Morning. I'd like you to start on a remote-driven survey robot for roadworks. It replaces the person who walks about beside traffic holding the levelling staff. The surveyor stays at the level and drives it by radio, watching video. It goes to the point, stands the staff on it, plumbs it, turns the scale towards the level wherever that is, and sprays a paint mark within 150 mm of the point. It must take our usual telescopic staff (35 x 30 mm section, 2 m drawn out, up to 1 kg, M8 socket in the shoe) and an ordinary 65 mm marking can with an any-position valve.

Roads aren't flat, so it has to work on gradients and cross falls up to 10 % and climb a 20 mm lip in the surfacing. I want the staff within half a degree of plumb in a 10 m/s wind, with its own weight resting on the road while we read it. On the move, nothing may hang lower than 40 mm. 0.9 m/s is quick enough, and a charge should give two hours' work from a 24 V system. It lives outdoors in rain and grit. If the radio drops out or somebody hits the stop button, it must stop and hold on the slope. With the power off we still need to push it out of the way.

Keep it within 1.5 m long, 750 mm wide and 55 kg, so two people can get it into a van. We'll build ten a year in a small workshop with ordinary machines and buy in what makes sense. Depot fitters will repair it with hand tools, and details will surely change after the first season. Aim for the middle of the price range: I'd pay for a reading we can trust, but not for looks.

# The design

**What the road asks for**

I size everything for the full 55 kg, 540 N. On a 10 % gradient the slope pulls with 54 N, and I allow 27 N for rolling. The 20 mm lip is harder. With a 260 mm tyre and, at worst, half the weight on each drive wheel, the torque is 270 N x √(2 x 130 x 20 − 20²) mm = 18.7 N m. That sets the drive.

The staff itself is a light load. A 10 m/s wind at a drag coefficient of 2 presses with 120 Pa, which is 8.4 N on 2 m of 35 mm staff. The hard part is tilting the staff without moving its tip off the point.

**Plumbing the staff without moving the point**

I could level the whole machine on three legs. At 10 % that takes 69 mm of height over the 688 mm from axle to front leg, and 44 mm across the 440 mm track. The wheels would then be off the road, so the tip could no longer be steered onto the point. I leave the machine sloping and move only the staff's upper support.

Two crossed electric slides carry a gimbal 768 mm above the tip. A single leg lifts the castor clear and raises the nose by 2 degrees, so the staff is plumb on a level road with the lower slide at +27 mm. A 10 % gradient either way needs +104 or −50 mm, and the slide has +125 and −75. A 10 % cross fall needs 77 mm, and there is 85 each way. The wind asks for 8.4 N m / 0.768 m = 11 N at the gimbal, against a rating of 100 N.

The upper slide spans 300 mm, from the lower slide to a 12 mm stainless rail on the far side. Held at one end only, it would carry the staff on an overhang of up to 235 mm.

The leg is a rod actuator with a self-locking screw. If the mass centre lies no further forward than midway between axle and leg, the leg carries 270 N of its rated 500.

The lower guide has to tilt too. An ordinary gimbal at the height of its lower hinge, 103 mm above the road, would drag the tip 10 mm sideways on a 10 % slope. I hang the guide on a yoke with two sloping hinges whose axes meet where the tip touches the road, so the tip stays put. Each hinge is a 10 mm shoulder screw in two dry-running bushes. A pin in a wide hole limits its swing, so the lift stands up with the staff removed.

**Letting the staff stand, then lifting it**

If the lift gripped the staff, the reading would depend on where the actuator stopped. So a clear sleeve slides freely round the staff and rises 85 mm before it meets a collar. Its last 65 mm lifts the staff. Lowered again, it leaves the staff on its own tip. The sleeve's arm runs on a 20 mm square post parallel to the staff, and the leaning actuator is only a link pinned at both ends.

The inclinometer sits on the collar, so no guide play comes between it and the staff. It is rated at 0.05 degrees.

For turning, a hollow rotor in a sealed 80 x 100 x 10 bearing surrounds the gimbal. A 30-tooth pinion drives its 120-tooth gear. The 0.42 N m stepper gives 1.68 N m before losses, and I rate it at 1.2. Friction at the tip is about 10 N x 0.5 x 8 mm = 0.04 N m. A multi-turn absolute encoder stops the sensor's cord being wound up after a power cut.

**Wheels in cages**

An in-line gear motor beside each tyre would reach to 72 mm from the centre line, right through the place of the wheel's inner bearing at 120. I put the motors ahead of the wheels and drive by 06B chain, 10 to 38 teeth. A 200 W motor at 300 rpm gives 6.4 N m, so about 24 N m at the wheel. I rate it at 20. Speed is 300 x 10/38 = 79 rpm, or 1.07 m/s.

Each axle runs in bearings on both sides of its wheel, 200 mm apart. It is C45, 20 mm thick. Counted as only 16.5 mm round under the keyways, it twists at 51 MPa under the 45 N m peak. With 32 N m of bending from weight, chain and drive, that makes 114 MPa; even doubled for the notch, it stays under C45's yield of about 300. A printed pan and hood close round each chain, and the hood comes off with two screws.

**A frame that can change**

A welded frame would need a jig, and every change after the first season would mean cutting. At ten a year I saw 20 x 20 slotted 6063 bar and join it with M5 screws and bought corner brackets. Sensors, clips and boxes can move along the slots.

Plates and blocks that locate something are milled from 6061. Guards, tray and panels are laser-cut 5052, bent where needed. The lift clevis, lift arm, collar and chain cases have shapes that would take several milling set-ups, so they are printed in PA12. So is the band round the turn gear, because milling it would cut away nine tenths of the block. Moulds make no sense for ten or twenty pieces.

**Power, stopping and leads**

A 25.6 V, 20 Ah battery holds 512 Wh, or 256 W for two hours. Climbing 10 % without a break takes 81 N x 1.07 m/s = 87 W at the road, about 145 W at 60 % efficiency. I allow 50 W more for brakes and electronics.

The stop button or a lost radio link drops a safety relay. The relay opens the contactor, disables the wheel driver and cuts the supply to the spring brakes. A full battery cannot absorb braking energy, so a 2.2 ohm resistor takes up to 420 W at 30.5 V. Both wheels braking at 20 N m return 330 W. A hand lever on each motor frees its brake for pushing.

Leads leave the two sealed boxes through split glands, so a lead comes out with its plug on. One cable feeds the moving table and ends in a socket block. From there the leads to the staff holder roll in a clipped loop.

The can lies on a sloping bar beside the staff, and a solenoid presses its nozzle.

**Building it**

The wheel cages come first, then tray, motors, axles and chains. Floor, shelf, boxes and deck follow, then nose, castor, sprayer and leg. The slides and holder go on top. The lift is built on the bench and hung from its plate, and the staff is passed down through it. The battery goes in last, from the rear, and is charged through a socket on the rear panel.

**Check against the brief**

- Length: met without the bumpers, 1,280 mm with the castor wheel at its furthest. That leaves 220 mm for the two of them, too little for 1.07 m/s both ways. Down a 10 % slope, 20 N m at each wheel brakes 55 kg with (308 − 54) N / 55 kg = 4.6 m/s², so each stop takes 124 mm. The relay leaves only the spring brakes, so their data must confirm that torque. The controller must therefore limit the speed to 0.9 m/s axle first and 0.3 m/s castor first, which takes 88 + 10 mm. The stopping test must show whether the other 122 mm cover the brakes' delay, a wet road and the thickness of the squeezed bumpers.
- Width: met, 674 mm over the axle ends.
- Mass: to be weighed. I budgeted 45 kg and the pieces add up nearer 50, without the bumpers and the other parts still missing from the model. About 5 kg is left for those.
- Slopes of 10 %: met for plumbing, both ways and across. Climbing takes 5.3 N m of each wheel's 20. Propped, the robot has 110 mm of support either side of a mass centre midway to the leg; even at deck height, a 10 % cross fall would use only 62.
- 20 mm lip: to be tested. On the level it takes 18.7 N m of the rated 20, but on a 10 % gradient about 22, which draws on the 45 N m peak. The tyres also need a friction of 0.63 at the edge, or 0.78 on that gradient. If a wet edge gives less, the robot needs larger wheels.
- Speed: met axle first, at the limit of 0.9 m/s; the motors could do 1.07. Castor first, 0.3 m/s misses it, and I have to ask the buyer whether that will do.
- Clearance on the move: met. The staff tip is lowest at about 54 mm, then the chain pans at 61.
- Paint mark: met, about 115 mm from the point.
- Scale towards the level: met, 180 degrees each way.
- Staff and can: both fit, and the staff stands on the road under its own weight.
- Half a degree in wind: to be tested. The rear stands on air tyres, and 1 mm of sink at one tyre tilts the frame 0.13 degrees. Tyre stiffness and all play have to be added up first.
- Two hours, rain and grit, and holding on the slope: to be tested. Holding takes 3.5 N m at each wheel. Motors, sliders and actuators must be ordered with a stated protection against water and dust. The turn gear is covered above and below, and a printed band between the two plates closes its sides. Without it, fingers as well as grit could reach the teeth through a gap of 21 mm. The band lifts off once the top plate's four screws are out.
- Pushing with the power off: met. If power fails while leg and staff are down, their screws stay locked, so the staff has to be raised by hand and its collar clamped again on the sleeve. With a plain actuator in the leg, the nose would then have to be lifted and the robot wheeled like a barrow. I chose one whose screw can be cranked by hand, through a plugged socket in the side of its gear case; it may cost more. The surveyor has to carry the crank, as the robot has no place for it. After 18 mm the castor stands on the road again, and a further 40 mm clears the leg for pushing.
- 24 V, stop on radio loss, repair with hand tools: provided for.
- Price: not costed; the bought parts need quotes before release.

Some points are still open. The tip adds a constant 9 mm under the staff's zero, which cancels only if the same staff is used throughout. Otherwise 9 mm must be added to each reading, which the buyer hasn't agreed to yet. The driving camera looks out over the axle end, so driving castor first leaves only the view of the staff's foot, and there is no bumper switch. It needs a third camera at the castor end, a video link that carries three, and a bumper at each end that drops the safety relay. How far the bumpers must give has to be found from a stopping test, and they add to the length. The camera's lead needs a way to the nose that stays clear of the moving staff. The lower slide has 500 mm of stroke and uses 200; its long body is screwed to three deck bars. The board's driver for the leg may reach about 126 °C at full current in 45 °C air, an estimate I still have to test.

The model below still lacks the third camera with its lead and link, and the bumpers. I won't release it for building until all of them are in.

design.py (build123d, millimetres) builds the pieces and their assembly, and ends with product, the parts list, where each made piece names the folder of its shop programs. Its other words: bodies: what moves as one, the first standing still; joins: how the copies of a body hold; joints: a tree, each at 0 in the pose drawn; stops: copies that meet at the end of a range; loops: pins that close a linkage; couples: gears, screws, belts and cables; followers: pushed along until they touch; rolls: how it runs on the floor; cables: drawn only; order: each copy with the way it comes from, and how far; show: about six seconds of the product at work; along: threaded on before the wire is fixed; yearly: how many are made in a year; spec: the ratings, loads, sizes and flows of such a product; drives: what moves each axis; tools: tool points with their payload. Part 1 of 5:

FILE: design.py
"""Staff-carrying survey robot: it drives to a point, props itself on a leg, plumbs and turns a levelling staff and marks the road."""

import math
from contextlib import contextmanager

from build123d import *


X, Y, Z = Vector(1, 0, 0), Vector(0, 1, 0), Vector(0, 0, 1)
ORIGIN = Vector(0, 0, 0)
BASE = (Align.CENTER, Align.CENTER, Align.MIN)
SIDES = {"near": -1, "far": 1}

# Metric screws: pitch, clearance hole, counterbore
PITCH = {3: 0.5, 4: 0.7, 5: 0.8, 6: 1, 8: 1.25}
CLEAR = {3: 3.4, 4: 4.5, 5: 5.5, 6: 6.6}
SINK = {3: 6.2, 5: 9}
EDGE = 0.3  # broken edges and lead-ins

# Slotted bar 20 x 20, slot 6, for M5 hammer nuts
BAR, BAR_CORNER, BAR_CORE = 20, 1, 4.2
HALF = BAR / 2
SLOT, LIP, SLOT_DEEP, SLOT_WIDE, SLOT_FLOOR = 6, 1.6, 6, 11, 5.8
END_THREAD, BAR_SUNK, NUT_REACH = 15, 7, 5  # tapped ends, counterbores, and how far a screw reaches into a slot
BRACKETS = {"Corner bracket": ((30, 30), (18, 18)), "Small bracket": ((26, 20), (19, HALF))}  # legs, corner to screws
BRACKET_W, BRACKET_T, BRACKET_RIB = 18, 4.5, 2.5
BRACKET_TAB, BRACKET_TABS = (3, 5.8, 1.2), (7, 27)  # they locate a corner bracket in both slots
WASHERS = {"Washer M4": (9, 4.3, 0.8), "Washer M5": (10, 5.3, 1), "Washer M6": (12, 6.4, 1.6), "Wide washer": (12, 4.3, 1), "Thick washer": (15, 5.3, 2), "Sealing washer": (10, 5.7, 1)}
THICK = {name: sizes[2] for name, sizes in WASHERS.items()}

# Frame: centre lines of the bars; x forward from the drive axle, y to the left, z from the road under the axle
X_REAR, X_MID, X_CAGE, X_SLIDE_BAR, X_NOSE, X_TIP = 32, 262, 390, 622, 722, 1012
Y_NOSE, Y_IN, Y_DECK, Y_OUT = 50, 120, 220, 320
Z_LOW, Z_CAGE, Z_PLATFORM, Z_SHELF, Z_LEG_EYE, Z_DECK = 99, 240, 295, 340, 565, 605
BRACE_ANGLE, BRACE_TOP, BRACE_SEAT = 41, 522, 7
BRACE_LENGTH = (BRACE_TOP - Z_PLATFORM - HALF) / math.sin(math.radians(BRACE_ANGLE))
NOSE_UP = 2  # degrees by which the leg has raised the nose

# Wheels: tyres 260 x 85
TYRE_R, TYRE_W, TREAD = 130, 85, 6
RIM_R, RIM_FLANGE, RIM_W, WHEEL_HUB_D, WHEEL_HUB_L = 80, 86, 72, 44, 60
AXLE_Z, Y_WHEEL = TYRE_R, 220
AXLE_D, JOURNAL_D, AXLE_COLLAR_D, AXLE_COLLAR_L, AXLE_PLAY, SPACER_D = 20, 15, 26, 15, 0.03, 24
KEY, KEY_DEEP, KEY_TOP, WHEEL_KEY_L, SPROCKET_KEY_L = 6, 3.5, 12.8, 40, 20  # parallel keys DIN 6885
BLOCK_H, BLOCK_BOLTS, BLOCK_HOLE, BLOCK_FOOT, BLOCK_W, INSERT_D, INSERT_W, INSERT_COLLAR = 22, 63, 7, 7, 16, 23, 18, 6  # pillow block KP002
AXLE_START = Y_IN - INSERT_W / 2 - INSERT_COLLAR - 2
AXLE_L = Y_IN + Y_OUT - 2 * AXLE_START
JOURNAL_L = Y_IN + INSERT_W / 2 - AXLE_START
AXLE_COLLAR_AT = Y_WHEEL - WHEEL_HUB_L / 2 - AXLE_COLLAR_L - AXLE_START

# Chain 06B-1
CHAIN_PITCH, CHAIN_LINKS, ROLLER_D, CHAIN_INSIDE, CHAIN_W, CHAIN_PLATE, CHAIN_PIN = 9.525, 84, 6.35, 5.72, 10.7, 8.26, (3.28, 13.5)
WHEEL_TEETH, MOTOR_TEETH, TOOTH_W, SPROCKET_HUB_D, Y_CHAIN = 38, 10, 5.3, 42, 150
CHAIN_R = [CHAIN_PITCH / 2 / math.sin(math.pi / n) for n in (WHEEL_TEETH, MOTOR_TEETH)]
CHAIN_CENTRES = 280
for _ in range(8):
    CHAIN_TAPER = math.asin((CHAIN_R[0] - CHAIN_R[1]) / CHAIN_CENTRES)
    CHAIN_RUN = (CHAIN_LINKS - (WHEEL_TEETH + MOTOR_TEETH) / 2 - (WHEEL_TEETH - MOTOR_TEETH) * CHAIN_TAPER / math.pi) / 2
    CHAIN_CENTRES = CHAIN_RUN * CHAIN_PITCH / math.cos(CHAIN_TAPER)
SPROCKET_HUB_L = AXLE_START + AXLE_COLLAR_AT - Y_CHAIN
WHEEL_SPACER_L = Y_OUT - INSERT_W / 2 - Y_WHEEL - WHEEL_HUB_L / 2
SPROCKET_SPACER_L = Y_CHAIN - TOOTH_W / 2 - Y_IN - INSERT_W / 2
KEYWAYS = [(Y_WHEEL - AXLE_START, WHEEL_KEY_L), (AXLE_COLLAR_AT - 2 - SPROCKET_KEY_L / 2, SPROCKET_KEY_L)]
# Pan and hood close round each chain; they clear the joining link, whose clip faces inward and stands 10.1 off the chain's middle
HOOD_R, HOOD_NOSE_R, HOOD_NOSE_BACK, HOOD_Y, HOOD_WALL, HOOD_LAP = 69, 31, 3, (132.5, 162.5), 2.5, (1.1, 3)
HOOD_GAP, HOOD_SLOT, HOOD_DRAIN = 2, (36, 24), 4  # round spacer and hub; the motor's shaft moves in the slot as the chain is tightened
HOOD_EAR, HOOD_EARS, HOOD_TAB, HOOD_TABS = (11, 4, 11), (-48, 170), 6, (70, 170)  # ears: wide, high on the hood and on the pan; tabs under the inner rail

# Gear motors and mudguards
MOTOR_D, MOTOR_Z, MOTOR_DROP, MOTOR_FOOT, MOTOR_FOOT_T, MOTOR_RPM = 100, 190, 42, 48, 6, 300
Y_GEARBOX, GEARBOX_L, MOTOR_CAN_L, MOTOR_COVER_L, MOTOR_HOLES = 163, 26, 54, 25, (36, 70)
MOTOR_SHAFT_D, MOTOR_SHAFT_FLATS, MOTOR_SHAFT_COLLAR = 11, 9, 3
MOTOR_X = math.sqrt(CHAIN_CENTRES ** 2 - (MOTOR_Z - MOTOR_DROP - AXLE_Z) ** 2)
CHAIN_RISE = math.degrees(math.atan2(MOTOR_Z - MOTOR_DROP - AXLE_Z, MOTOR_X))
MOTOR_BAR_START, MOTOR_PLUG = 100, (9, 60)
BRAKE_LEVER = (7, 74)  # frees the brake by hand, so that the robot can be pushed without power
SHEET, BEND_R = 2, 2
GUARD_W, GUARD_Y, GUARD_DOWN, GUARD_UP, GUARD_SLOPE, GUARD_ANGLE, GUARD_HOLES = 115, 232, 116, 12, 62, 30, 80

# Battery on its tray
BATTERY, BATTERY_X = (180, 166, 130), 146
TRAY_L, TRAY_LIP, TRAY_HOLES = 192, 16, 150
STRAP_W, STRAP_END, STRAP_SCREWS, CLINCH_D = 25, 108, 198, 6.4
PAD, PADS, PAD_SQUEEZE = (20, 20, 5), 136, 1.5
POLE_X, POLES, POLE_H, POLE_THREAD = 65, 110, 8, 10
MAIN_FUSE, MAIN_FUSE_AT, MAIN_FUSE_TAB = (20, 20, 16), 24, 3
POLE_D, CHARGE_PORT, BOOT_WALL, BOOT_GRIP, BOOT_TUNNEL = 16, (-65, 0), 2.5, 1.2, (26, 12)

# Leads by their diameter, and the M6 studs and lugs of the heavy ones
LEADS = {"power": 7, "feed": 5, "motor": 8, "stop": 6, "resistor": 6, "supply": 6, "bus": 5, "safety": 5, "table": 9, "slider": 6, "actuator": 5, "camera": 4, "solenoid": 3, "turn": 5, "sensor": 3}
LUGS = {"Lug": (11, 2, 20.5, 6.8, 4.8, 9), "Small lug": (10, 1.7, 18, 5.5, 3.8, 8)}  # for 10 and 6 mm2: palm wide and thick, stud to end, barrel outside, inside and long
LUG_HOLE, LUG_FLAT, FLANGE_NUT = 6.4, 7.5, (14.2, 1.1)
STUD_PITCH, STUD_SEAT, STUD_L, BARRIER = 30, (14, 3), 11, (3, 22)  # a wall stands between each pair
RESISTOR, RESISTOR_EARS, RESISTOR_LEAD = (40, 160, 20), (176, 2), 55  # under the shelf's rear bar, which takes its heat

# Castor
CASTOR_X, CASTOR_TRAIL, CASTOR_DROP, CASTOR_PLATE, CASTOR_HOLES = 969, 50, 164, (100, 120, 4), 76
CASTOR_RACE, CASTOR_FORK_W, CASTOR_FORK_T, CASTOR_AXLE, CASTOR_RIM_R, CASTOR_RIM_W = 70, 96, 4, 16, 54, 55

# Slides: bought electric sliders; x runs from the free end to the belt case, whose back is x = 0
SLIDE_W, SLIDE_H, SLIDE_SEAMS, END_BLOCK_L = 46, 36, (9, 27), 14
SLIDE_FLOOR, SLIDE_SLOT, SLIDE_SCREWS, COUNTERSINK = 5, 31, 21, 2.24 * 4  # the fixing screws lie under the band
STRIP, STRIP_SCREWS = (38, 0.3), 17  # the band that seals the slot from end to end
SLIDE_TABLE, FIN_HOLES, FIN_THREAD, SCREW_GRIP = (70, 46, 13), (28, 33), 9, 9
TABLE_TOP = SLIDE_H + SLIDE_TABLE[2]
BELT_CENTRES, SLIDE_AXIS, CASE_L, CASE_H = 46, 25, 27, 47
CASE_W = BELT_CENTRES + SLIDE_W
CASE_COVER_HOLES, CASE_END_HOLES, CASE_THREAD = [(y, z) for y in (-63, 17) for z in (6, 41)], (18, 32), 7
NEMA, NEMA_HOLES, NEMA_PILOT, NEMA_SHAFT, NEMA_SHAFT_L = 42, 31, 22, 5, 24  # NEMA 17
SLIDE_MOTOR_L, SLIDE_DRIVER_L, SLIDE_DRIVER_CAP, TURN_MOTOR_L = 60, 110, 18, 40
SLIDE_PLUG, BEND_RELIEF = (12, 14), (11, 8, 34)  # diameter and length; the lower slider's lead leaves its plug through a tapered sleeve
SLIDE_LEAD = Vector(-SLIDE_MOTOR_L - SLIDE_DRIVER_L - SLIDE_PLUG[1], -BELT_CENTRES, SLIDE_AXIS + 8)
ENCODER = (36, 12)  # it counts the turn motor's turns with the power off too
X_TABLE, Y_SLIDE, LOWER_CASE_X, UPPER_CASE_Y = 327, 150, 703, -182
X_TRAVEL, Y_TRAVEL = (-75, 125), (-85, 85)  # about the plumb staff of the propped robot: grades of 12 % and cross falls of 11 %
RISER, RISER_HOLES = (80, 46, 16), 14
Z_LOWER_SLIDE = Z_DECK + HALF
Z_UPPER_SLIDE = Z_LOWER_SLIDE + TABLE_TOP + RISER[2]
RAIL_L, RAIL_W, RAIL_H, RAIL_PITCH, RAIL_SEAT, RAIL_SCREWS = 250, 12, 8, 25, 3.5, (-112.5, -62.5, 12.5, 62.5, 112.5)  # miniature rail 12
RAIL_X = X_TABLE + sum(X_TRAVEL) / 2
CARRIAGE, CARRIAGE_TOP, CARRIAGE_HOLES = (45.4, 27, 10), 13, 20
FAR_RISER, FAR_RISER_GRIP = (50, 30, Z_UPPER_SLIDE - Z_LOWER_SLIDE - BAR - CARRIAGE_TOP), 22
STOP, STOP_GRIP, STOP_AXIS, BUFFER = (16, 20, 25), 13, 19, (10, 3)  # the buffers meet the riser and keep the carriage on its rail
GUIDE_BEAM_START = 205
SLIDES = {  # length, table, fixing screws, stroke
    "Lower": (680, X_TABLE - LOWER_CASE_X, [x - LOWER_CASE_X for x in (X_REAR, X_MID, X_SLIDE_BAR)], 500),
    "Upper": (380, UPPER_CASE_Y, [UPPER_CASE_Y - y for y in (-Y_SLIDE - RISER_HOLES / 2, -Y_SLIDE + RISER_HOLES / 2, Y_SLIDE)], 200),
}
ARM_L, ARM_STEP, ARM_W, ARM_H, ARM_LOW, ARM_WALL = 108, 58, 32, 44, 21, 3
SNOUT_D, SNOUT_L, SNOUT_TIE = 16, 14, 9
JUNCTION_X, JUNCTION_SCREWS, JUNCTION_THREAD, JUNCTION_OUTLET = (-94, -9), (-79, -34), 7, (12, 5)  # the table cable is potted into it
JUNCTION_Z = (ARM_LOW + ARM_H - ARM_WALL) / 2
PLUGS = {12: (8.5, 20, 14, 19, 46.5), 8: (6.5, 10, 11, 12.5, 36.5)}  # IEC 61076-2, M12 and M8: thread's length, ring across and long, body across, length outside
PORTS = {"slider": (12, -20), "turn": (12, -48), "tilt": (8, -70), "home": (8, -88)}  # fingers have 7 or 8 between the rings
OUTRIGGER, ARM_CLIP = (18, 10), (-53, 147, 46)  # the leads that move are clipped to it, clear of their plugs

# Staff holder: z from the underside of its plate
STAFF_X, GIMBAL_TILT = 430, 12
Z_HOLDER = Z_UPPER_SLIDE + TABLE_TOP
HOLDER_T, HOLDER_R, HOLDER_TAIL, HOLDER_LOBE, HOLDER_CORNER = 12, 70, 125, (54, 101), 8
ROTOR_BEARING, HOLDER_OPENING, KEEPER_R = (80, 100, 10), 95, 54.5
GEAR_MODULE, GEAR_TEETH, PINION_TEETH, GEAR_W, GEAR_Z, BACKLASH = 1, 120, 30, 8, 20, 0.08
PINION_Y = -GEAR_MODULE * (GEAR_TEETH + PINION_TEETH) / 2
PINION_HUB = (16, 7)
ROTOR_BORE, ROTOR_LOW, ROTOR_SPIGOT, ROTOR_FLANGE, ROTOR_FLANGE_T, GEAR_PCD = 72, -9, 84, 100, 5, 93
CIRCLIP_GROOVE, CIRCLIP_T, CIRCLIP_PLAY, CIRCLIP_LUG = 76.5, 2.5, 0.15, 8.6  # DIN 471 for 80
ROTOR_SPACER = (86, 80.1, 3)  # brings the circlip below the plate, where its lugs have room to spread
CIRCLIP_TOP = HOLDER_T - ROTOR_BEARING[2] - ROTOR_SPACER[2]
GIMBAL_Z, RING_D, RING_BORE, RING_H, PIN_D, PIN_L, PIN_PRESS = GEAR_Z + GEAR_W / 2, 68, 58, 12, 4, 12, 0.03
# Shank, bore and length. Pressed in, the bore closes to 4.09, on a pin of 4.012 at most; the flanges take the side thrust, and leave 0.35 of float or more
GIMBAL_BUSH, GIMBAL_FLANGE, GIMBAL_BUSH_PRESS = (6, 4.15, 4.5), (8, 1.55), 0.06
GUIDE_D, GUIDE_FLATS, GUIDE_H, GUIDE_PLAY, LEAD_IN = 55, (46, 54), 26, 0.25, 1
POST_D, POST_L, POSTS, TOP_T, TOP_OPENING = 10, 21, (120, 116), 3, 88
GEAR_BAND, GEAR_BAND_EAR = 2.5, 22  # wall, and the ears that the posts run through
HOME_R, HOME_GAP, SENSOR_D, SENSOR_L = 55, 0.8, 4, 20  # the home switch sees a screw in the gear
P_CLIP_T, P_CLIP_W, P_CLIP_EAR = 1.2, 10, 8
P_CLIPS = {"Upper lead clip": 8, "Lower lead clip": 6, "Collar lead clip": 3}  # the bundle that each grips
HOLDER_CLIPS = [("Upper lead clip", (-112, -45, HOLDER_T), Z), ("Lower lead clip", (-58, -40, 0), -Z), ("Lower lead clip", (-58, 22, 0), -Z)]  # place and side

# Staff, its foot and collar
STAFF, STAFF_CORNER, STAFF_WALL, STAFF_JOINT, STAFF_L, STAFF_LAP, TICK = (35, 30), 4, 1.2, 1080, 2000, 80, 10
FOOT_H, FOOT_WALL, FOOT_RIM, PRINT_PLAY = 100, 2, (1, 16), 0.3
TIP_D, TIP_DOME, TIP_HEX, TIP_SPIGOT, TIP_THREAD, TIP_RELIEF, STAFF_SOCKET = 16, 3, (18, 4), 12, 12, (6, 2.5), 14
COLLAR, COLLAR_SPLIT, COLLAR_STRAP, COLLAR_SCREWS, COLLAR_Z = (33, 64, 22), 16.5, 8, 46, 514
COLLAR_SCREW_Z = 14  # the wings clear the lift arm, however they stand
COLLAR_RELIEF = 0.5  # the strap presses the staff's rear corners into two seats of 45 degrees, which set the collar square both ways
TILT_SENSOR, TILT_SENSOR_X, TILT_SENSOR_HOLES, TILT_SENSOR_GRIP = (14, 24, 9), -25.5, 16, 5  # on the collar, so that no play lies between it and the staff
COLLAR_CLIP, SPIRAL_R, SPIRAL_TURNS = (TILT_SENSOR_X, 22, COLLAR[2]), 9, 18.5  # its lead is a spiral cord behind the staff
M4_INSERT = (5, 9)  # hole for a heat-set insert M4 x 8

# Lift, from the staff's axis. The leaning actuator is a link between clevis and arm; the arm slides on a post that stands parallel to the staff
LIFT_EYE, LIFT_LEAN, LIFT_STROKE, LIFT_PINS, LIFT_MOTOR_L = (14, 76, 122), 5, 150, 255, 78
LIFT_POST, LIFT_POST_WALL, LIFT_POST_R, LIFT_POST_ANGLE, LIFT_POST_Z = 20, 2, 50, 135, (120, 428)
SLIDER, SLIDER_LOW, SLIDER_PLAY, LIFT_SOCKET, ROD_POCKET = 29, 175, 0.25, (30, 34, 42), (20.6, 26, 26)
# The clevis hangs on a yoke with two sloping hinges. Their axes meet where the tip meets the road, so that the staff is plumbed about its tip
YOKE_R, YOKE_ANGLE, YOKE_SLOPE, YOKE_T, YOKE_END, YOKE_DEEP, YOKE_CORNER = 160, 62, 40, 22, (-11, 19), (25, 12), 6.5
SHOULDER_D, SHOULDER_L, SHOULDER_THREAD, SHOULDER_NECK, SHOULDER_HEAD = 10, 40, 13, (6.25, 2.8), (16, 7)  # ISO 7379
SHOULDER_SUNK, HINGE_FLOAT = 10, 0.4  # the shank stands in the yoke, and takes the bending off the thread; float at each end
HINGE_BUSH, HINGE_FLANGE = (12, 10.05, 9), (18, 1)  # two dry-running bushes in each hinge: seat, bore as pressed in, length under the flange
HINGE_START = HINGE_FLOAT + HINGE_FLANGE[1]
HINGE_L = SHOULDER_L - SHOULDER_SUNK - 2 * HINGE_START
STOP_PIN_L, STOP_PIN_R, STOP_PIN_OUT, STOP_HOLE, PITCH_MIDDLE, ROLL_MIDDLE = 14, 14, 7, (9.6, 7), 3, -1  # a pin in a wide hole ends each hinge's swing, with the staff out too
HINGE_SWING = round(2 * math.degrees(math.asin((STOP_HOLE[0] - PIN_D) / 4 / STOP_PIN_R)), 1)
LIFT_PLATE_T, LIFT_PLATE_BACK, LIFT_PLATE_FRONT, LIFT_PLATE_HIGH, LIFT_PLATE_HOLES = 10, 85, 12, 17, [(-75, 120), (-40, 140), (-40, 159)]
LIFT_PLATE_FACE = X_CAGE + HALF - STAFF_X  # it lies against the front of the far cage
CLEVIS_SOCKET, CLEVIS_Z, CLEVIS_BEAM, CLEVIS_BOSS, CLEVIS_FORK, CLEVIS_GAP, GLUE_GAP = 36, (114, 162), (30, 32), (36, 42), (34, 34, 20), 20.5, 0.2
EYE, EYE_HOLE, TUBE_D, CAN_D, CAN_OFF, GEARCASE_LOW, GEARCASE_H, LIFT_ROD = 20, 6.2, 33, 38, 38, 14, 26, 20
SLEEVE_D, SLEEVE_BORE, SLEEVE_SPIGOT, SLEEVE_LOW, SLEEVE_HIGH = 50, 44, 49, 284, 429
BUSH_D, BUSH_BORE, BUSH_H, BUSH_FLOOR, BUSH_STEP, BUSH_PRESS = 55, 43.4, 18, 6, 3, 0.09
SPINE_W, BRIDGE_Z, SLEEVE_CLIPS, CLIP_W, CLIP_T = 24, (387, 404), (308, 381), 9, 0.7
SPINE_Z = (SLEEVE_LOW + PRINT_PLAY, SLEEVE_HIGH - PRINT_PLAY)  # it lifts the upper bush by its rim, and its lips keep both bushes on
STAFF_FLOAT = COLLAR_Z - SLEEVE_HIGH  # the staff stands free on the road until the sleeve has risen so far

# Leg
LEG_X, LEG_TUBE_END, LEG_ROD, LEG_STROKE, LEG_OUT, LEG_TIP = 688, 92, 22, 150, 95, (32, 18, 6)
LEG_SWING, LEG_MOTOR_L = 65, 115
CRANK_PLUG = (14, 4)  # over the socket for cranking the leg by hand; it faces out behind the far upright
LEG_PLATE_Z, LEG_PLATE_SCREWS, LEG_CLIPS, LEG_CLIP_W, SADDLE = (92, 252), (175, 240), (112, 210), 30, (26, 16)
LEG_CLEVIS_W, LEG_CLEVIS_T, LEG_CHEEK, LEG_GAP, LEG_FORK, LEG_CORNER, LEG_PIN_HOLE = 24, 10, 8, 20.3, (-10, 18), 6.5, 6.1  # it pushes up on two deck bars, and holds the pin on both sides

# Sprayer: x runs from the nose up the sloping bar
SPRAY_SLOPE, SPRAY_Y = 8, Y_NOSE + BAR
SPRAY_POST = (X_NOSE - X_MID) / math.cos(math.radians(SPRAY_SLOPE))
SPRAY_SPACER_D, SPRAY_SPACER_L = 14, Y_IN - SPRAY_Y - BAR
PAINT_D, PAINT_BASE, PAINT_BODY, PAINT_SEAM, PAINT_L, PAINT_CLIP, NOZZLE_GAP, NOZZLE_L, SPRAY_STROKE = 65, 120, 138, 3, 164, 178, 4, 13, 3
PAINT_Y = HALF + math.sqrt((PAINT_D / 2) ** 2 - (SLOT / 2) ** 2)
SOLENOID, SOLENOID_AXIS, SOLENOID_X, SOLENOID_HOLES = (50, 31, 36), 17, 343, 28
SPRAY_FRAME_X, SPRAY_FRAME_H, SPRAY_WINDOW_X, SPRAY_WINDOW = (283, 374), 20, 299, (24, 20)
SPRAY_LEAD, GROMMET_HOLE = 308, 7  # hole for the solenoid's lead
PLUNGER_COLLAR = (8, 2)  # on the push pin; it keeps the plunger in

# Boxes and what they hold
BOX, BOX_X, BOX_WALL, BOX_FEET, BOX_SEAT, LID_H, BOX_PILLARS = (290, 176, 150), 85, 3, 8, 4, 28, (274, 160)
BOX_RIM, BOX_CORNER, BOX_RIB, BOX_RIBS, LID_STEP, LID_GRIP = (3.5, 8), (30, 18, 6), (2, 2.5, 5), (20, 11), 3, (20, 110)  # flange; corner posts; ribs under the flange, their pitch and number
BOX_HOLES = [(X_REAR - BOX_X, -70), (X_REAR - BOX_X, 70), (105, 0)]
GLAND_Z, AERIALS, AERIAL_Z, AERIAL_L = (73, 116), (-62, 30), 115, 140
GLAND_HOLE, GLAND_THREAD, GLAND_L, SEAL_R, FLOOR_NOTCH = 25.4, 11, 27, 4.5, 40  # split glands M25: a lead goes through with its plug or lug on
FLOOR_GLANDS = {"power": (88, -58), "rear": (24, -58)}
GLANDS = {
    "near link": ("near", ("bus", "supply", "safety"), (0, GLAND_Z[1])), "table": ("near", ("table",), (45, GLAND_Z[1])),
    "small": ("near", ("camera", "camera", "solenoid"), (0, GLAND_Z[0])), "drives": ("near", ("slider", "actuator", "actuator"), (45, GLAND_Z[0])),
    "far link": ("far", ("bus", "safety", "supply"), (0, GLAND_Z[1])), "motors": ("far", ("motor", "motor"), (0, GLAND_Z[0])),
    "power": ("far", ("power", "power"), None), "rear": ("far", ("stop", "resistor"), None),
}
DRAIN, DRAIN_D, DRAIN_FLATS, DRAIN_NUT = (-122, 55), 12, 17, 4  # a breather at the low end of each box's floor
SIGN = (225, 128, 1)
CHASSIS, CHASSIS_Z, CHASSIS_SCREWS, CHASSIS_THREAD = (250, 160, 3), 8, (230, 146), 6
BOARD, BOARD_X, STANDOFF_L = (150, 110, 1.6), -42, 10
BOARD_HOLES = [(x, y) for x in (-70, 0, 70) for y in (-50, 50)]
MODULE_EAR, MODULE_BASE = 6, 3
MODULES = {  # box, size, place, terminals
    "Radio unit": ("near", (60, 50, 28), (80, 45), 6), "Converter": ("near", (55, 36, 22), (80, -45), 2),
    "Wheel driver": ("far", (110, 80, 45), (-50, 20), 6), "Contactor": ("far", (60, 44, 45), (78, 50), 2), "Fuse block": ("far", (70, 40, 26), (54, -14), 5),
    "Safety relay": ("far", (70, 30, 40), (-66, -42), 6),
}
TERMINAL, DRIVER_BAY, COIL_LEDGE = (7, 6), 30, (28, 8, 14)  # small terminals; the driver's end that carries its studs; the ledge with the coil's terminals
STUD_PAIRS = {"Wheel driver": (43, 0), "Contactor": (0, -90)}  # place along the module, and the way in which the lugs point
SOCKETS = {  # on the controller board
    "Supply": (56, -45), "Bus": (40, -45), "Leg": (26, -45), "Lift": (11, -45), "Solenoid": (-11, -45), "X motor": (-25, -45), "Table": (-48, -45),
    "Safety": (-38, 47), "Radio": (30, 47), "Converter": (52, 47),
}
BRIDGE_Y, BRIDGE_POUR = -29, (38, 24)  # the bridges for leg and lift, and the copper that cools them
HEAT_VIAS, HEAT_VIA_PITCH, HEAT_VIA_FROM = (4, 5), 1.3, 4  # the field of vias beside each bridge
SOCKET_H = 7
PANEL, PANEL_Z, PANEL_SCREWS, SWITCH_D, SWITCH_BACK = (260, 100, 3), 450, 70, 22, 30
PANEL_SWITCHES = {"Reset button": -50, "Charge socket": 0}
ISOLATOR_Y, ISOLATOR_FLANGE, ISOLATOR_SCREWS, ISOLATOR_BODY, ISOLATOR_STUDS_UP, ISOLATOR_BOOT_LAP = 60, (68, 6), 54, (56, 33), 5, 12
STOP_BOX, STOP_BOX_Y, STOP_BOX_EARS, STOP_BOX_LEADS = (66, 66, 40), 160, (84, 4), (22, 30, 10)  # on top of the deck, in reach from all sides
CAMERA_HOLES, CAMERA_TILT, CAMERA_EYE, CAMERA_W = 44, 40, 27, 26
SHELF_TIES, DECK_TIES, LOW_TIES = (-90, 40, 95), (190, 280), (395, 500)

# Bars: length, tapped ends, holes across as (place, side of the screw's head, counterbored)
BARS = {
    "Shelf rear bar": (2 * Y_OUT + BAR, (), [(Y_OUT + HALF + s * y, side, True) for s in (-1, 1) for y, side in ((Y_OUT, X), (Y_IN, X), (Y_DECK, -Y))]),
    "Rear post": (Z_SHELF - Z_LOW, (1,), [(HALF, X, False), (Z_CAGE - Z_LOW + HALF, X, True)]),
    "Cage rail": (X_CAGE - X_REAR, (0,), [(X_CAGE - X_REAR - HALF, X, True)]),
    "Inner rail": (X_CAGE - X_REAR, (0,), [(X_CAGE - X_REAR - HALF, X, True), (X_MID - X_REAR - HALF, Y, False)]),
    "Cage cross bar": (Y_OUT - Y_IN - BAR, (0, 1), []),
    "Cage post": (Z_CAGE - Z_LOW - BAR, (0,), []),
    "Motor bar": (Y_OUT + HALF - MOTOR_BAR_START, (), [(y - MOTOR_BAR_START, X, True) for y in (Y_IN, *(Y_GEARBOX + h for h in MOTOR_HOLES))]),
    "Under bar": (2 * Y_OUT + BAR, (), [(Y_OUT + HALF + y, X, True) for y in (-Y_IN, -Y_NOSE, Y_IN)]),
    "Shelf rail": (X_MID - X_REAR, (0,), [(X_MID - X_REAR - HALF, X, True)]),
    "Cross bar": (2 * Y_DECK - BAR, (0, 1), []),
    "Short bar": (2 * Y_NOSE - BAR, (0, 1), []),
    "Deck rail": (X_NOSE - X_REAR + BAR, (), [(x - X_REAR + HALF, X, True) for x in (X_REAR, X_MID, X_SLIDE_BAR, X_NOSE)]),
    "Deck post": (Z_DECK - Z_SHELF - BAR, (), []),
    "Nose upright": (Z_DECK - Z_LOW, (), [(HALF, Y, False)]),
    "Platform rail": (X_TIP - X_NOSE, (), [(X_TIP - X_NOSE - HALF, X, True)]),
    "Low rail": (X_NOSE - X_MID + HALF, (1,), [(BAR, X, False)]),
    "Spray bar": (485, (), [(HALF, X, True), (HALF + SPRAY_POST, -X, False)]),
    "Guide beam": (X_SLIDE_BAR + HALF - GUIDE_BEAM_START, (), [(x - GUIDE_BEAM_START, X, True) for x in (X_MID, X_SLIDE_BAR)]),
}


def sin(degrees):
    return math.sin(math.radians(degrees))


def cos(degrees):
    return math.cos(math.radians(degrees))


def polar(r, degrees):
    return r * cos(degrees), r * sin(degrees)


def grid(long, wide, x=0, y=0):
    """The corners of a rectangle round (x, y)."""
    return [(x + i * long / 2, y + j * wide / 2) for i in (-1, 1) for j in (-1, 1)]


def road(x):
    """Height of the road under station x, as the raised frame sees it."""
    return AXLE_Z - (AXLE_Z + x * sin(NOSE_UP)) / cos(NOSE_UP)


def at(point, z=Z, x=None):
    """A place whose z and x point as given."""
    return Location(Plane(origin=point, z_dir=z, x_dir=x if x is not None else (X if abs(z.dot(X)) < 1e-9 else Y.cross(z) if abs(z.dot(Y)) < 1e-9 else z.cross(X))))


def boss(points, way, d, length, mode=Mode.ADD):
    """Round bosses that start at the points."""
    with Locations(*[at(p, way) for p in points]):
        Cylinder(d / 2, length, align=BASE, mode=mode)


def holes(points, way, d, depth):
    boss(points, way, d, depth, Mode.SUBTRACT)


def blind(points, way, d, depth):
    """Drilled holes that end in the drill's point."""
    holes(points, way, d, depth)
    with Locations(*[at(Vector(p) + way * depth, way) for p in points]):
        Cone(d / 2, 0, 0.3 * d, align=BASE, mode=Mode.SUBTRACT)


def tapped(points, way, d, depth):
    """Blind threads, with the tap drill's hole three pitches beyond."""
    holes(points, way, d, depth)
    blind(points, way, d - PITCH[d], depth + 3 * PITCH[d])


def lead_in(points, way, d, size=EDGE):
    """Countersinks at the mouths of holes."""
    with Locations(*[at(p, way) for p in points]):
        Cone(d / 2 + size, d / 2, size, align=BASE, mode=Mode.SUBTRACT)


def block(xs, ys, zs, mode=Mode.ADD):
    """A box between the given faces."""
    with Locations((sum(xs) / 2, sum(ys) / 2, sum(zs) / 2)):
        Box(abs(xs[1] - xs[0]), abs(ys[1] - ys[0]), abs(zs[1] - zs[0]), mode=mode)


def about(size):
    return -size / 2, size / 2


def section(points, plane=Plane.XZ):
    """A closed outline of straight lines; on XZ it is the half section (r, z) of a round piece."""
    with BuildSketch(plane) as sketch:
        with BuildLine():
            Polyline(*points, close=True)
        make_face()
    return sketch.sketch


def hexagon(flats, z):
    with BuildSketch(Plane.XY.offset(z)) as sketch:
        RegularPolygon(flats / 2, 6, major_radius=False)
    return sketch.sketch


def folded(points, plane):
    """The section of bent sheet whose middle line runs through the points."""
    with BuildSketch(plane) as sketch:
        with BuildLine():
            FilletPolyline(*points, radius=BEND_R + SHEET / 2)
        trace(line_width=SHEET)
    return sketch.sketch


def ring_section(d, bore, length, edge=EDGE):
    """Half section of a tube whose edges are broken."""
    r, b = d / 2, bore / 2
    return [(b + edge, 0), (r - edge, 0), (r, edge), (r, length - edge), (r - edge, length), (b + edge, length), (b, length - edge), (b, edge)]


def turned(points):
    with BuildPart() as piece:
        revolve(section(points), axis=Axis.Z)
    return piece.part


# ---------------------------------------------------------------- Frame

def bar_section():
    with BuildSketch() as sketch:
        RectangleRounded(BAR, BAR, BAR_CORNER)
        side = [(HALF, SLOT / 2), (HALF - LIP, SLOT / 2), (HALF - LIP, SLOT_WIDE / 2), (HALF - SLOT_DEEP + (SLOT_WIDE - SLOT_FLOOR) / 2, SLOT_WIDE / 2), (HALF - SLOT_DEEP, SLOT_FLOOR / 2)]
        with PolarLocations(0, 4):
            Polygon(*side, *[(x, -y) for x, y in side[::-1]], align=None, mode=Mode.SUBTRACT)
        Circle(BAR_CORE / 2, mode=Mode.SUBTRACT)
    return sketch.sketch


def frame_bar(name):
    length, ends, across = BARS[name]
    with BuildPart() as bar:
        extrude(bar_section(), amount=length)
        for end in ends:
            holes([(0, 0, end * length)], -Z if end else Z, 5, END_THREAD)
        for z, side, sunk in across:
            holes([Z * z + side * HALF], -side, CLEAR[5], BAR)
            if sunk:
                holes([Z * z + side * HALF], -side, SINK[5], BAR_SUNK)
    return bar.part


def make_shelf_rear_bar():
    return frame_bar("Shelf rear bar")


def make_rear_post():
    return frame_bar("Rear post")


def make_cage_rail():
    return frame_bar("Cage rail")


def make_inner_rail():
    return frame_bar("Inner rail")


def make_cage_cross_bar():
    return frame_bar("Cage cross bar")


def make_cage_post():
    return frame_bar("Cage post")


def make_motor_bar():
    return frame_bar("Motor bar")


def make_under_bar():
    return frame_bar("Under bar")


def make_shelf_rail():
    return frame_bar("Shelf rail")


def make_cross_bar():
    return frame_bar("Cross bar")


def make_short_bar():
    return frame_bar("Short bar")


def make_deck_rail():
    return frame_bar("Deck rail")


def make_deck_post():
    return frame_bar("Deck post")


def make_nose_upright():
    return frame_bar("Nose upright")


def make_platform_rail():
    return frame_bar("Platform rail")


def make_low_rail():
    return frame_bar("Low rail")


def make_spray_bar():
    return frame_bar("Spray bar")


def make_guide_beam():
    return frame_bar("Guide beam")


def brace_seats():
    """Where the two screws cross the brace's end faces, and which way those faces look."""
    top, foot = Vector(-sin(BRACE_ANGLE), 0, -cos(BRACE_ANGLE)), Vector(-cos(BRACE_ANGLE), 0, sin(BRACE_ANGLE))
    return [(foot * (BRACE_SEAT - 2) * math.tan(math.radians(BRACE_ANGLE)), top), (Z * BRACE_LENGTH + top * (BRACE_SEAT - 2) / math.tan(math.radians(BRACE_ANGLE)), foot)]


def make_brace():
    with BuildPart() as brace:
        extrude(Pos(0, 0, -BAR) * bar_section(), amount=BRACE_LENGTH + 2 * BAR)
        for point, out in brace_seats():
            split(bisect_by=Plane(origin=point, z_dir=out), keep=Keep.BOTTOM)
            holes([point], -out, CLEAR[5], BRACE_SEAT)
            holes([point - out * BRACE_SEAT], -out, SINK[5], BAR)
    return brace.part


def bracket(name):
    (long, high), (x, z) = BRACKETS[name]
    with BuildPart() as piece:
        extrude(section([(0, 0), (long, 0), (long, BRACKET_T), (BRACKET_T, high), (0, high)]), amount=BRACKET_W / 2, both=True)
        block((BRACKET_T, long), about(BRACKET_W - 2 * BRACKET_RIB), (BRACKET_T, high), Mode.SUBTRACT)
        holes([(x, 0, 0)], Z, CLEAR[5], BRACKET_T)
        holes([(0, 0, z)], X, CLEAR[5], BRACKET_T)
        if name == "Corner bracket":
            with Locations(*[at(along * tab, -out, along) for along, out in ((X, Z), (Z, X)) for tab in BRACKET_TABS]):
                Box(*BRACKET_TAB, align=BASE)
    return piece.part


def mudguard_line():
    x = -SHEET / 2
    return [(x, -GUARD_DOWN), (x, GUARD_UP), (x - GUARD_SLOPE * sin(GUARD_ANGLE), GUARD_UP + GUARD_SLOPE * cos(GUARD_ANGLE))]


def make_mudguard():
    with BuildPart() as guard:
        extrude(folded(mudguard_line(), Plane.XZ), amount=GUARD_W / 2, both=True)
        holes([(0, y, 0) for y in about(GUARD_HOLES)], -X, CLEAR[5], SHEET)
    return guard.part


def tray_line():
    x = (TRAY_L - SHEET) / 2
    return [(-x, TRAY_LIP), (-x, SHEET / 2), (x, SHEET / 2), (x, TRAY_LIP)]


def make_battery_tray():
    with BuildPart() as tray:
        extrude(folded(tray_line(), Plane.XZ), amount=Y_IN + HALF, both=True)
        holes(grid(TRAY_HOLES, 2 * Y_IN), Z, CLEAR[5], SHEET)
        holes([(0, y) for y in about(STRAP_SCREWS)], Z, CLINCH_D, SHEET)
    return tray.part


def strap_line():
    y, top = BATTERY[1] / 2 + SHEET / 2 + 0.5, BATTERY[2] + PAD[2] - PAD_SQUEEZE + SHEET / 2
    return [(-STRAP_END, SHEET / 2), (-y, SHEET / 2), (-y, top), (y, top), (y, SHEET / 2), (STRAP_END, SHEET / 2)]


def make_battery_strap():
    with BuildPart() as strap:
        extrude(folded(strap_line(), Plane.YZ), amount=STRAP_W / 2, both=True)
        holes([(0, y) for y in about(STRAP_SCREWS)], Z, CLEAR[5], SHEET)
    return strap.part


def make_battery():
    with BuildPart() as battery:
        Box(*BATTERY, align=BASE)
        fillet(battery.edges().filter_by(Axis.Z) + battery.edges().group_by(Axis.Z)[-1], 4)
        boss([(POLE_X, y, BATTERY[2]) for y in about(POLES)], Z, POLE_D, POLE_H)
        boss([(*CHARGE_PORT, BATTERY[2])], Z, POLE_D, POLE_H)  # keyed plug
        holes([(POLE_X, y, BATTERY[2] + POLE_H) for y in about(POLES)], -Z, 6, POLE_THREAD)
    return battery.part


def make_battery_pad():
    with BuildPart() as pad:
        Box(*PAD, align=BASE)
    return pad.part


def make_main_fuse():
    with BuildPart() as fuse:
        with Locations((0, MAIN_FUSE_AT)):
            Box(*MAIN_FUSE, align=BASE)
        block(about(16), (-8, MAIN_FUSE_AT), (0, MAIN_FUSE_TAB))
        fillet(fuse.edges().filter_by(Axis.Z).group_by(Axis.Y)[0], 6)
        holes([ORIGIN], Z, CLEAR[6], MAIN_FUSE_TAB)
        boss([(0, MAIN_FUSE_AT, MAIN_FUSE[2])], Z, 6, STUD_L)
    return fuse.part


def lug(name):
    """Its palm lies on z = 0 round the stud, and the lead leaves along x."""
    wide, thick, end, barrel, bore, crimp = LUGS[name]
    with BuildPart() as piece:
        Cylinder(wide / 2, thick, align=BASE)
        block((0, LUG_FLAT), about(wide), (0, thick))
        with BuildSketch(Plane.YZ.offset(LUG_FLAT)):
            with Locations((0, thick / 2)):
                RectangleRounded(wide, thick, 0.2 * thick)
        with BuildSketch(Plane.YZ.offset(end - crimp)):
            with Locations((0, barrel / 2)):
                RectangleRounded(barrel, barrel, 0.45 * barrel)
        loft()
        boss([(end, 0, barrel / 2)], -X, barrel - 0.1, crimp)
        holes([(end, 0, barrel / 2)], -X, bore, crimp - 1)
        holes([ORIGIN], Z, LUG_HOLE, thick)
    return piece.part


def stud_places(pair):
    """The seats of a pair of studs, which stand side by side as their lugs point along x."""
    return [pair * Pos(0, y, STUD_SEAT[1]) for y in about(STUD_PITCH)]


def studs(pair):
    with Locations(pair):
        boss([(0, y) for y in about(STUD_PITCH)], Z, *STUD_SEAT)
        boss([(0, y, STUD_SEAT[1]) for y in about(STUD_PITCH)], Z, 6, STUD_L)
        block(about(BARRIER[1]), about(BARRIER[0]), (0, STUD_SEAT[1] + STUD_L))


def lead_slot(seat, low):
    """A boot is pushed on over the lead: a slot runs from its rim, at low, up to the lug on that seat."""
    axis, d = LUGS["Lug"][3] / 2, LEADS["power"]
    with Locations(seat):
        holes([(LUG_FLAT, 0, axis)], X, d, BOOT_TUNNEL[0])
        block((LUG_FLAT, LUG_FLAT + BOOT_TUNNEL[0]), about(d), (low, axis), Mode.SUBTRACT)


def boot_tunnel(seat, low):
    """It covers the lug on that seat, down to the battery's top."""
    long, wide = BOOT_TUNNEL
    with Locations(seat):
        block((wide / 2, long + BOOT_WALL), about(wide + 2 * BOOT_WALL), (low, STUD_L + BOOT_WALL))
        block((0, long), about(wide), (low, STUD_L), Mode.SUBTRACT)
    lead_slot(seat, low)


FUSE_SEAT, POLE_SEAT = at((0, MAIN_FUSE_AT, MAIN_FUSE[2]), Z, -X), at(ORIGIN, Z, -X)


def make_fuse_boot():
    """It grips the main fuse and covers the plus pole, its screw, the fuse's tab and the lug on the fuse."""
    (long, wide, high), pole, low = MAIN_FUSE, POLE_D / 2 + 0.5, 1 - POLE_H
    top = high + STUD_L + 1
    with BuildPart() as boot:
        block(about(long + 2 * BOOT_WALL), (-pole - BOOT_WALL, MAIN_FUSE_AT + wide / 2 + BOOT_WALL), (low, high))
        block(about(long + 2 * BOOT_WALL), [MAIN_FUSE_AT + y for y in about(wide + 2 * BOOT_WALL)], (high, top + BOOT_WALL))
        boot_tunnel(FUSE_SEAT, low - high)
        block(about(2 * pole), (-pole, MAIN_FUSE_AT), (low, high - 4), Mode.SUBTRACT)
        block(about(long - BOOT_GRIP), [MAIN_FUSE_AT + y for y in about(wide - BOOT_GRIP)], (low, top), Mode.SUBTRACT)
    return boot.part


def make_pole_boot():
    """It grips the minus pole and covers its screw and lug."""
    low = 1 - POLE_H
    with BuildPart() as boot:
        boss([Z * low], Z, POLE_D + 2 * BOOT_WALL, STUD_L + BOOT_WALL - low)
        boot_tunnel(POLE_SEAT, low)
        holes([Z * low], Z, POLE_D - BOOT_GRIP, STUD_L - low)
    return boot.part


def make_brake_resistor():
    """It lies with its back on z = 0."""
    apart, thick = RESISTOR_EARS
    with BuildPart() as resistor:
        Box(*RESISTOR, align=BASE)
        chamfer(resistor.edges().filter_by(Axis.Y).group_by(Axis.Z)[-1], 3)
        with Locations(Z * RESISTOR[2]):
            with GridLocations(5, 0, 6, 1):
                Box(2, RESISTOR[1], 3, mode=Mode.SUBTRACT)
        block(about(BAR), about(apart + 14), (0, thick))
        holes([(0, y) for y in about(apart)], Z, CLEAR[5], thick)
    return resistor.part


# ---------------------------------------------------------------- Drive

def tyre_section(bead, wide):
    half, shoulder = TYRE_W / 2, (TYRE_R - 10, TYRE_W / 2 - 6)
    with BuildSketch(Plane.XZ) as sketch:
        with BuildLine():
            ThreePointArc(shoulder, (TYRE_R, 0), (shoulder[0], -shoulder[1]))
            for s in (-1, 1):
                ThreePointArc((shoulder[0], s * shoulder[1]), ((bead + shoulder[0]) / 2 + 5, s * half), (bead + 6, s * wide / 2))
                Line((bead + 6, s * wide / 2), (bead, s * wide / 2))
            Line((bead, -wide / 2), (bead, wide / 2))
        make_face()
    return sketch.sketch


def tyre(bead, wide, ribs, blocks, gap, deep):
    """A tyre whose tread is cut into staggered blocks between the grooves at ribs."""
    with BuildPart() as piece:
        revolve(tyre_section(bead, wide), axis=Axis.Z)
        edges = [-TYRE_W / 2, *ribs, TYRE_W / 2]
        crown = lambda z: TYRE_R - 10 * (z / (TYRE_W / 2 - 6)) ** 2
        for z in ribs:
            revolve(section([(crown(z) - deep, z - gap / 4), (TYRE_R + 1, z - gap / 4), (TYRE_R + 1, z + gap / 4), (crown(z) - deep, z + gap / 4)]), axis=Axis.Z, mode=Mode.SUBTRACT)
        for row, (a, b) in enumerate(zip(edges, edges[1:])):
            cutter = extrude(section([(crown(a) - deep + 0.7, a), (TYRE_R + 2, a), (TYRE_R + 2, b), (crown(b) - deep + 0.7, b)]), amount=gap / 2, both=True, mode=Mode.PRIVATE)
            with PolarLocations(0, blocks, start_angle=180 / blocks * (row % 2)):
                add(cutter, mode=Mode.SUBTRACT)
    return piece.part


def make_drive_tyre():
    return tyre(RIM_R, RIM_W, (-22, 0.1, 22), 22, 12, TREAD)


def make_drive_rim():
    half = [(RIM_R - 5, RIM_W / 2 + 1), (RIM_R - 2, RIM_W / 2 + 4), (RIM_FLANGE - 1, RIM_W / 2 + 4), (RIM_FLANGE, RIM_W / 2 + 3), (RIM_FLANGE, RIM_W / 2), (RIM_R, RIM_W / 2)]
    return turned(half + [(r, -z) for r, z in half[::-1]])


def keyed_bore(length):
    holes([(0, 0, -length)], Z, AXLE_D, 2 * length)
    block((0, KEY_TOP), about(KEY), (-length, length), Mode.SUBTRACT)


def make_drive_hub():
    r, h = WHEEL_HUB_D / 2, WHEEL_HUB_L / 2
    with BuildPart() as hub:
        revolve(section([(0, -h), (r - 4, -h), (r - 4, 12), (RIM_R - 5, 4), (RIM_R - 5, 9), (r, 17), (r, h - 2), (r - 2, h), (0, h)]), axis=Axis.Z)
        spoke = extrude(section([(r - 2, 15), (RIM_R - 6, 7), (RIM_R - 6, 18), (r - 2, h - 3)]), amount=3, both=True, mode=Mode.PRIVATE)
        with PolarLocations(0, 6):
            add(spoke)
        boss([(*polar(58, 30), 9)], Z, 8, 22)  # valve
        keyed_bore(WHEEL_HUB_L)
    return hub.part


def axle_section():
    j, a, c = (JOURNAL_D - AXLE_PLAY) / 2, (AXLE_D - AXLE_PLAY) / 2, AXLE_COLLAR_D / 2
    end = [(0, 0), (j - 1, 0), (j, 1), (j, JOURNAL_L), (a - 0.5, JOURNAL_L), (a, JOURNAL_L + 0.5)]
    collar = [(a, AXLE_COLLAR_AT), (c, AXLE_COLLAR_AT), (c, AXLE_COLLAR_AT + AXLE_COLLAR_L), (a, AXLE_COLLAR_AT + AXLE_COLLAR_L)]
    return end + collar + [(r, AXLE_L - z) for r, z in end[::-1]]


def make_axle():
    with BuildPart() as axle:
        revolve(section(axle_section()), axis=Axis.Z)
        for z, length in KEYWAYS:
            with BuildSketch(Plane.YZ.offset(AXLE_D / 2 - KEY_DEEP)):
                with Locations((0, z)):
                    SlotOverall(length, KEY, rotation=90)
            extrude(amount=KEY, mode=Mode.SUBTRACT)
    return axle.part


def parallel_key(length):
    with BuildPart() as key:
        with BuildSketch():
            SlotOverall(length, KEY)
        extrude(amount=KEY)
    return key.part

TUBES = {  # outside, bore, length
    "Wheel spacer": (SPACER_D, AXLE_D + 0.25, WHEEL_SPACER_L), "Sprocket spacer": (SPACER_D, AXLE_D + 0.25, SPROCKET_SPACER_L),
    "Holder post": (POST_D, CLEAR[4], POST_L), "Spray spacer": (SPRAY_SPACER_D, CLEAR[5], SPRAY_SPACER_L),
}


def make_wheel_spacer():
    return turned(ring_section(*TUBES["Wheel spacer"]))


def make_sprocket_spacer():
    return turned(ring_section(*TUBES["Sprocket spacer"]))


def make_holder_post():
    return turned(ring_section(*TUBES["Holder post"]))


def make_spray_spacer():
    return turned(ring_section(*TUBES["Spray spacer"]))


def make_pillow_block():
    with BuildPart() as housing:
        boss([(0, 0, -BLOCK_W / 2)], Z, 2 * BLOCK_H - 2, BLOCK_W)
        block((-BLOCK_H, 0), about(2 * BLOCK_H - 8), about(BLOCK_W))
        with BuildSketch(Plane.YZ.offset(-BLOCK_H)):
            SlotCenterToCenter(BLOCK_BOLTS + 1, BLOCK_W)
        extrude(amount=BLOCK_FOOT)
        holes([(-BLOCK_H, y, 0) for y in about(BLOCK_BOLTS)], X, BLOCK_HOLE, BLOCK_FOOT)
        holes([(0, 0, -BLOCK_W / 2)], Z, INSERT_D + 0.1, BLOCK_W)
        holes([(0, 0, z) for z in (-BLOCK_W / 2, BLOCK_W / 2 - 1)], Z, 32, 1)  # seals
    return housing.part


def make_pillow_insert():
    with BuildPart() as ring:
        boss([(0, 0, -INSERT_W / 2)], Z, INSERT_D, INSERT_W + INSERT_COLLAR)
        holes([(0, 0, -INSERT_W / 2)], Z, JOURNAL_D, INSERT_W + INSERT_COLLAR)
        holes([(0, 0, (INSERT_W + INSERT_COLLAR) / 2 - 0.5)], X, 4, INSERT_D)
    return ring.part


def sprocket_outline(teeth):
    r, seat = CHAIN_PITCH / 2 / math.sin(math.pi / teeth), ROLLER_D / 2 + 0.1
    with BuildSketch(Plane.XY.offset(-TOOTH_W / 2)) as sketch:
        Circle(r + 2)
        with PolarLocations(r, teeth):
            Circle(seat, mode=Mode.SUBTRACT)
            Polygon(polar(seat, 115), polar(seat, -115), (3, -4.5), (3, 4.5), align=None, mode=Mode.SUBTRACT)
    return sketch.sketch


def make_wheel_sprocket():
    with BuildPart() as sprocket:
        extrude(sprocket_outline(WHEEL_TEETH), amount=TOOTH_W)
        boss([ORIGIN], Z, SPROCKET_HUB_D, SPROCKET_HUB_L)
        keyed_bore(SPROCKET_HUB_L + 1)
    return sprocket.part


def motor_shaft_outline(z):
    with BuildSketch(Plane.XY.offset(z)) as sketch:
        Circle(MOTOR_SHAFT_D / 2)
        Rectangle(MOTOR_SHAFT_FLATS, MOTOR_SHAFT_D + 1, mode=Mode.INTERSECT)
    return sketch.sketch


def make_motor_sprocket():
    hub = Y_GEARBOX - Y_CHAIN - MOTOR_SHAFT_COLLAR
    with BuildPart() as sprocket:
        extrude(sprocket_outline(MOTOR_TEETH), amount=TOOTH_W)
        boss([ORIGIN], -Z, 20, hub)
        extrude(motor_shaft_outline(-hub), amount=hub + TOOTH_W, mode=Mode.SUBTRACT)
    return sprocket.part


def chain_pins():
    """The pins, clockwise from the top of the wheel's sprocket."""
    (big, small), a = CHAIN_R, math.degrees(CHAIN_TAPER)
    wrap, far, pins = MOTOR_TEETH * (0.5 - a / 180), X * CHAIN_CENTRES, []
    for s in range(CHAIN_LINKS):
        if s < CHAIN_RUN:
            pins.append(Vector(polar(big, 90 - a)) + Vector(polar(s * CHAIN_PITCH, -a)))
        elif s < CHAIN_RUN + wrap:
            pins.append(far + Vector(polar(small, 90 - a - (s - CHAIN_RUN) * 360 / MOTOR_TEETH)))
        elif s < 2 * CHAIN_RUN + wrap:
            pins.append(far + Vector(polar(small, a - 90)) - Vector(polar((s - CHAIN_RUN - wrap) * CHAIN_PITCH, a)))
        else:
            pins.append(Vector(polar(big, a - 90 - (s - 2 * CHAIN_RUN - wrap) * 360 / WHEEL_TEETH)))
    return pins


def make_chain():
    pins = chain_pins()
    with BuildPart() as chain:
        with BuildSketch(Plane.XY.offset(CHAIN_INSIDE / 2), Plane.XY.offset(-CHAIN_W / 2)):
            with Locations(*pins):
                Circle(CHAIN_PLATE / 2)
            with Locations(*[at((p + q) / 2, Z, q - p) for p, q in zip(pins, pins[1:] + pins[:1])]):
                Rectangle(CHAIN_PITCH - 2, CHAIN_PLATE - 2)
        extrude(amount=(CHAIN_W - CHAIN_INSIDE) / 2)
        with Locations(*pins):
            Cylinder(ROLLER_D / 2, CHAIN_INSIDE)
            Cylinder(CHAIN_PIN[0] / 2, CHAIN_PIN[1])
    return chain.part


HOOD_SCREWS = [(HOOD_EARS[0], HOOD_Y[0] - HOOD_EAR[0] / 2), (HOOD_EARS[1], HOOD_Y[1] + HOOD_EAR[0] / 2)]


def chain_room(inset):
    """The case round both sprockets, that far inside its skin; x runs from the axle to the motor's shaft."""
    nose = X * (CHAIN_CENTRES - HOOD_NOSE_BACK)
    a, big, small = 90 - math.degrees(math.asin((HOOD_R - HOOD_NOSE_R) / nose.X)), HOOD_R - inset, HOOD_NOSE_R - inset
    with BuildPart(mode=Mode.PRIVATE) as room:
        with BuildSketch(Plane.XZ.offset(-HOOD_Y[0] - inset)):
            with BuildLine():
                ThreePointArc(polar(big, a), (-big, 0), polar(big, -a))
                ThreePointArc(*[nose + polar(small, s * a) for s in (1, 0, -1)])
                for s in (1, -1):
                    Line(polar(big, s * a), nose + polar(small, s * a))
            make_face()
        extrude(amount=HOOD_Y[1] - HOOD_Y[0] - 2 * inset, dir=Y)
    return room.part


def chain_lap(inset, high):
    with BuildPart(mode=Mode.PRIVATE) as lap:
        add(chain_room(inset))
        block((-HOOD_R, 2 * CHAIN_CENTRES), HOOD_Y, (0, high), Mode.INTERSECT)
    return lap.part


def chain_half(keep, ears):
    """The case on one side of both shafts, with two ears of that height."""
    add(chain_room(0))
    split(bisect_by=Plane.XY, keep=keep)
    for x, y in HOOD_SCREWS:
        boss([(x, y, min(ears, 0))], Z, HOOD_EAR[0], abs(ears))
        block([x + s for s in about(HOOD_EAR[0])], (y, Y_CHAIN), (0, ears))


def chain_openings():
    add(chain_room(HOOD_WALL), mode=Mode.SUBTRACT)
    holes([Y * HOOD_Y[0]], Y, SPACER_D + 2 * HOOD_GAP, HOOD_WALL)
    holes([Y * HOOD_Y[1]], -Y, SPROCKET_HUB_D + 2 * HOOD_GAP, HOOD_WALL)
    with BuildSketch(Plane.XZ.offset(-HOOD_Y[1])) as slot:
        with Locations((CHAIN_CENTRES, 0)):
            SlotOverall(*HOOD_SLOT)
    extrude(slot.sketch, amount=HOOD_WALL, mode=Mode.SUBTRACT)


def chain_hood(side):
    with BuildPart() as hood:
        chain_half(Keep.TOP, HOOD_EAR[1])
        add(chain_lap(HOOD_LAP[0], HOOD_LAP[1] + PRINT_PLAY), mode=Mode.SUBTRACT)
        chain_openings()
        holes(HOOD_SCREWS, Z, CLEAR[4] + PRINT_PLAY, HOOD_EAR[1])
        if side < 0:
            mirror(about=Plane.XZ, mode=Mode.REPLACE)
    return hood.part


def make_near_chain_hood():
    return chain_hood(-1)


def make_far_chain_hood():
    return chain_hood(1)


def chain_pan(side):
    rail, level = Z_LOW - HALF - AXLE_Z, Rot(0, CHAIN_RISE, 0)
    with BuildPart() as pan:
        chain_half(Keep.BOTTOM, -HOOD_EAR[2])
        add(chain_lap(HOOD_LAP[0] + PRINT_PLAY, HOOD_LAP[1]))
        with Locations(*[level * Pos(x, 0, rail) for x in HOOD_TABS]):
            block(about(BAR), (Y_IN - HALF, Y_CHAIN - HALF), (-HOOD_TAB, 0))
            block(about(BAR), (Y_IN + HALF + 2 * PRINT_PLAY, Y_CHAIN - HALF), (0, BAR))
            holes([Y * Y_IN], -Z, CLEAR[5] + PRINT_PLAY, HOOD_TAB)
        chain_openings()
        holes([(0, Y_CHAIN, 0)], -Z, HOOD_DRAIN, HOOD_R)
        holes(HOOD_SCREWS, -Z, *M4_INSERT)
        if side < 0:
            mirror(about=Plane.XZ, mode=Mode.REPLACE)
    return pan.part


def make_near_chain_pan():
    return chain_pan(-1)


def make_far_chain_pan():
    return chain_pan(1)


def make_motor_gearbox():
    with BuildPart() as gearbox:
        boss([(0, 0, -GEARBOX_L)], Z, MOTOR_D + 4, 8)
        boss([(0, 0, -GEARBOX_L)], Z, 78, GEARBOX_L)
        with BuildSketch(Plane.XY.offset(8 - GEARBOX_L)):
            SlotCenterPoint((-MOTOR_DROP / 2, 0), (0, 0), 62)
        extrude(amount=GEARBOX_L - 8)
        boss([(0, 0, -MOTOR_PLUG[0])], X, 14, MOTOR_PLUG[1])  # keyed plug
        holes([(-MOTOR_DROP, 0, 0)], -Z, 14.1, 15)
    return gearbox.part


def make_motor_can():
    top, zs = Z_CAGE + HALF - MOTOR_Z, (-GEARBOX_L - MOTOR_CAN_L, -GEARBOX_L)
    with BuildPart() as can:
        boss([(0, 0, zs[0])], Z, MOTOR_D, MOTOR_CAN_L)
        block((top - MOTOR_FOOT_T, top), about(2 * MOTOR_FOOT + BAR), zs)
        for y in (-32, 29):
            block((30, top - MOTOR_FOOT_T), (y, y + 3), zs)
        holes([(top, y, -z) for y in (-MOTOR_FOOT, MOTOR_FOOT) for z in MOTOR_HOLES], -X, 5, MOTOR_FOOT_T)
    return can.part


def make_motor_end_cover():
    r, z = MOTOR_D / 2, -GEARBOX_L - MOTOR_CAN_L
    end = z - MOTOR_COVER_L
    with BuildPart() as cover:
        revolve(section([(0, z), (r, z), (r, end + 10), (r - 4, end + 7), (17, end + 5), (15, end), (0, end)]), axis=Axis.Z)
        rib = extrude(section([(14, end + 0.5), (r - 6, end + 2), (r - 2, end + 10), (14, end + 10)]), amount=1.2, both=True, mode=Mode.PRIVATE)
        with PolarLocations(0, 16):
            add(rib)
        boss([(r - 2, 0, z - BRAKE_LEVER[0])], X, 6, BRAKE_LEVER[1] - r + 2)
        boss([(BRAKE_LEVER[1], 0, z - BRAKE_LEVER[0])], -X, 11, 10)
    return cover.part


def make_motor_shaft():
    seat = Y_GEARBOX - Y_CHAIN + TOOTH_W / 2
    with BuildPart() as shaft:
        boss([(0, 0, -15)], Z, 14, 15 + MOTOR_SHAFT_COLLAR)
        extrude(motor_shaft_outline(MOTOR_SHAFT_COLLAR), amount=seat - MOTOR_SHAFT_COLLAR - 1.5)
        boss([ORIGIN], Z, 8, seat + 11)
    return shaft.part
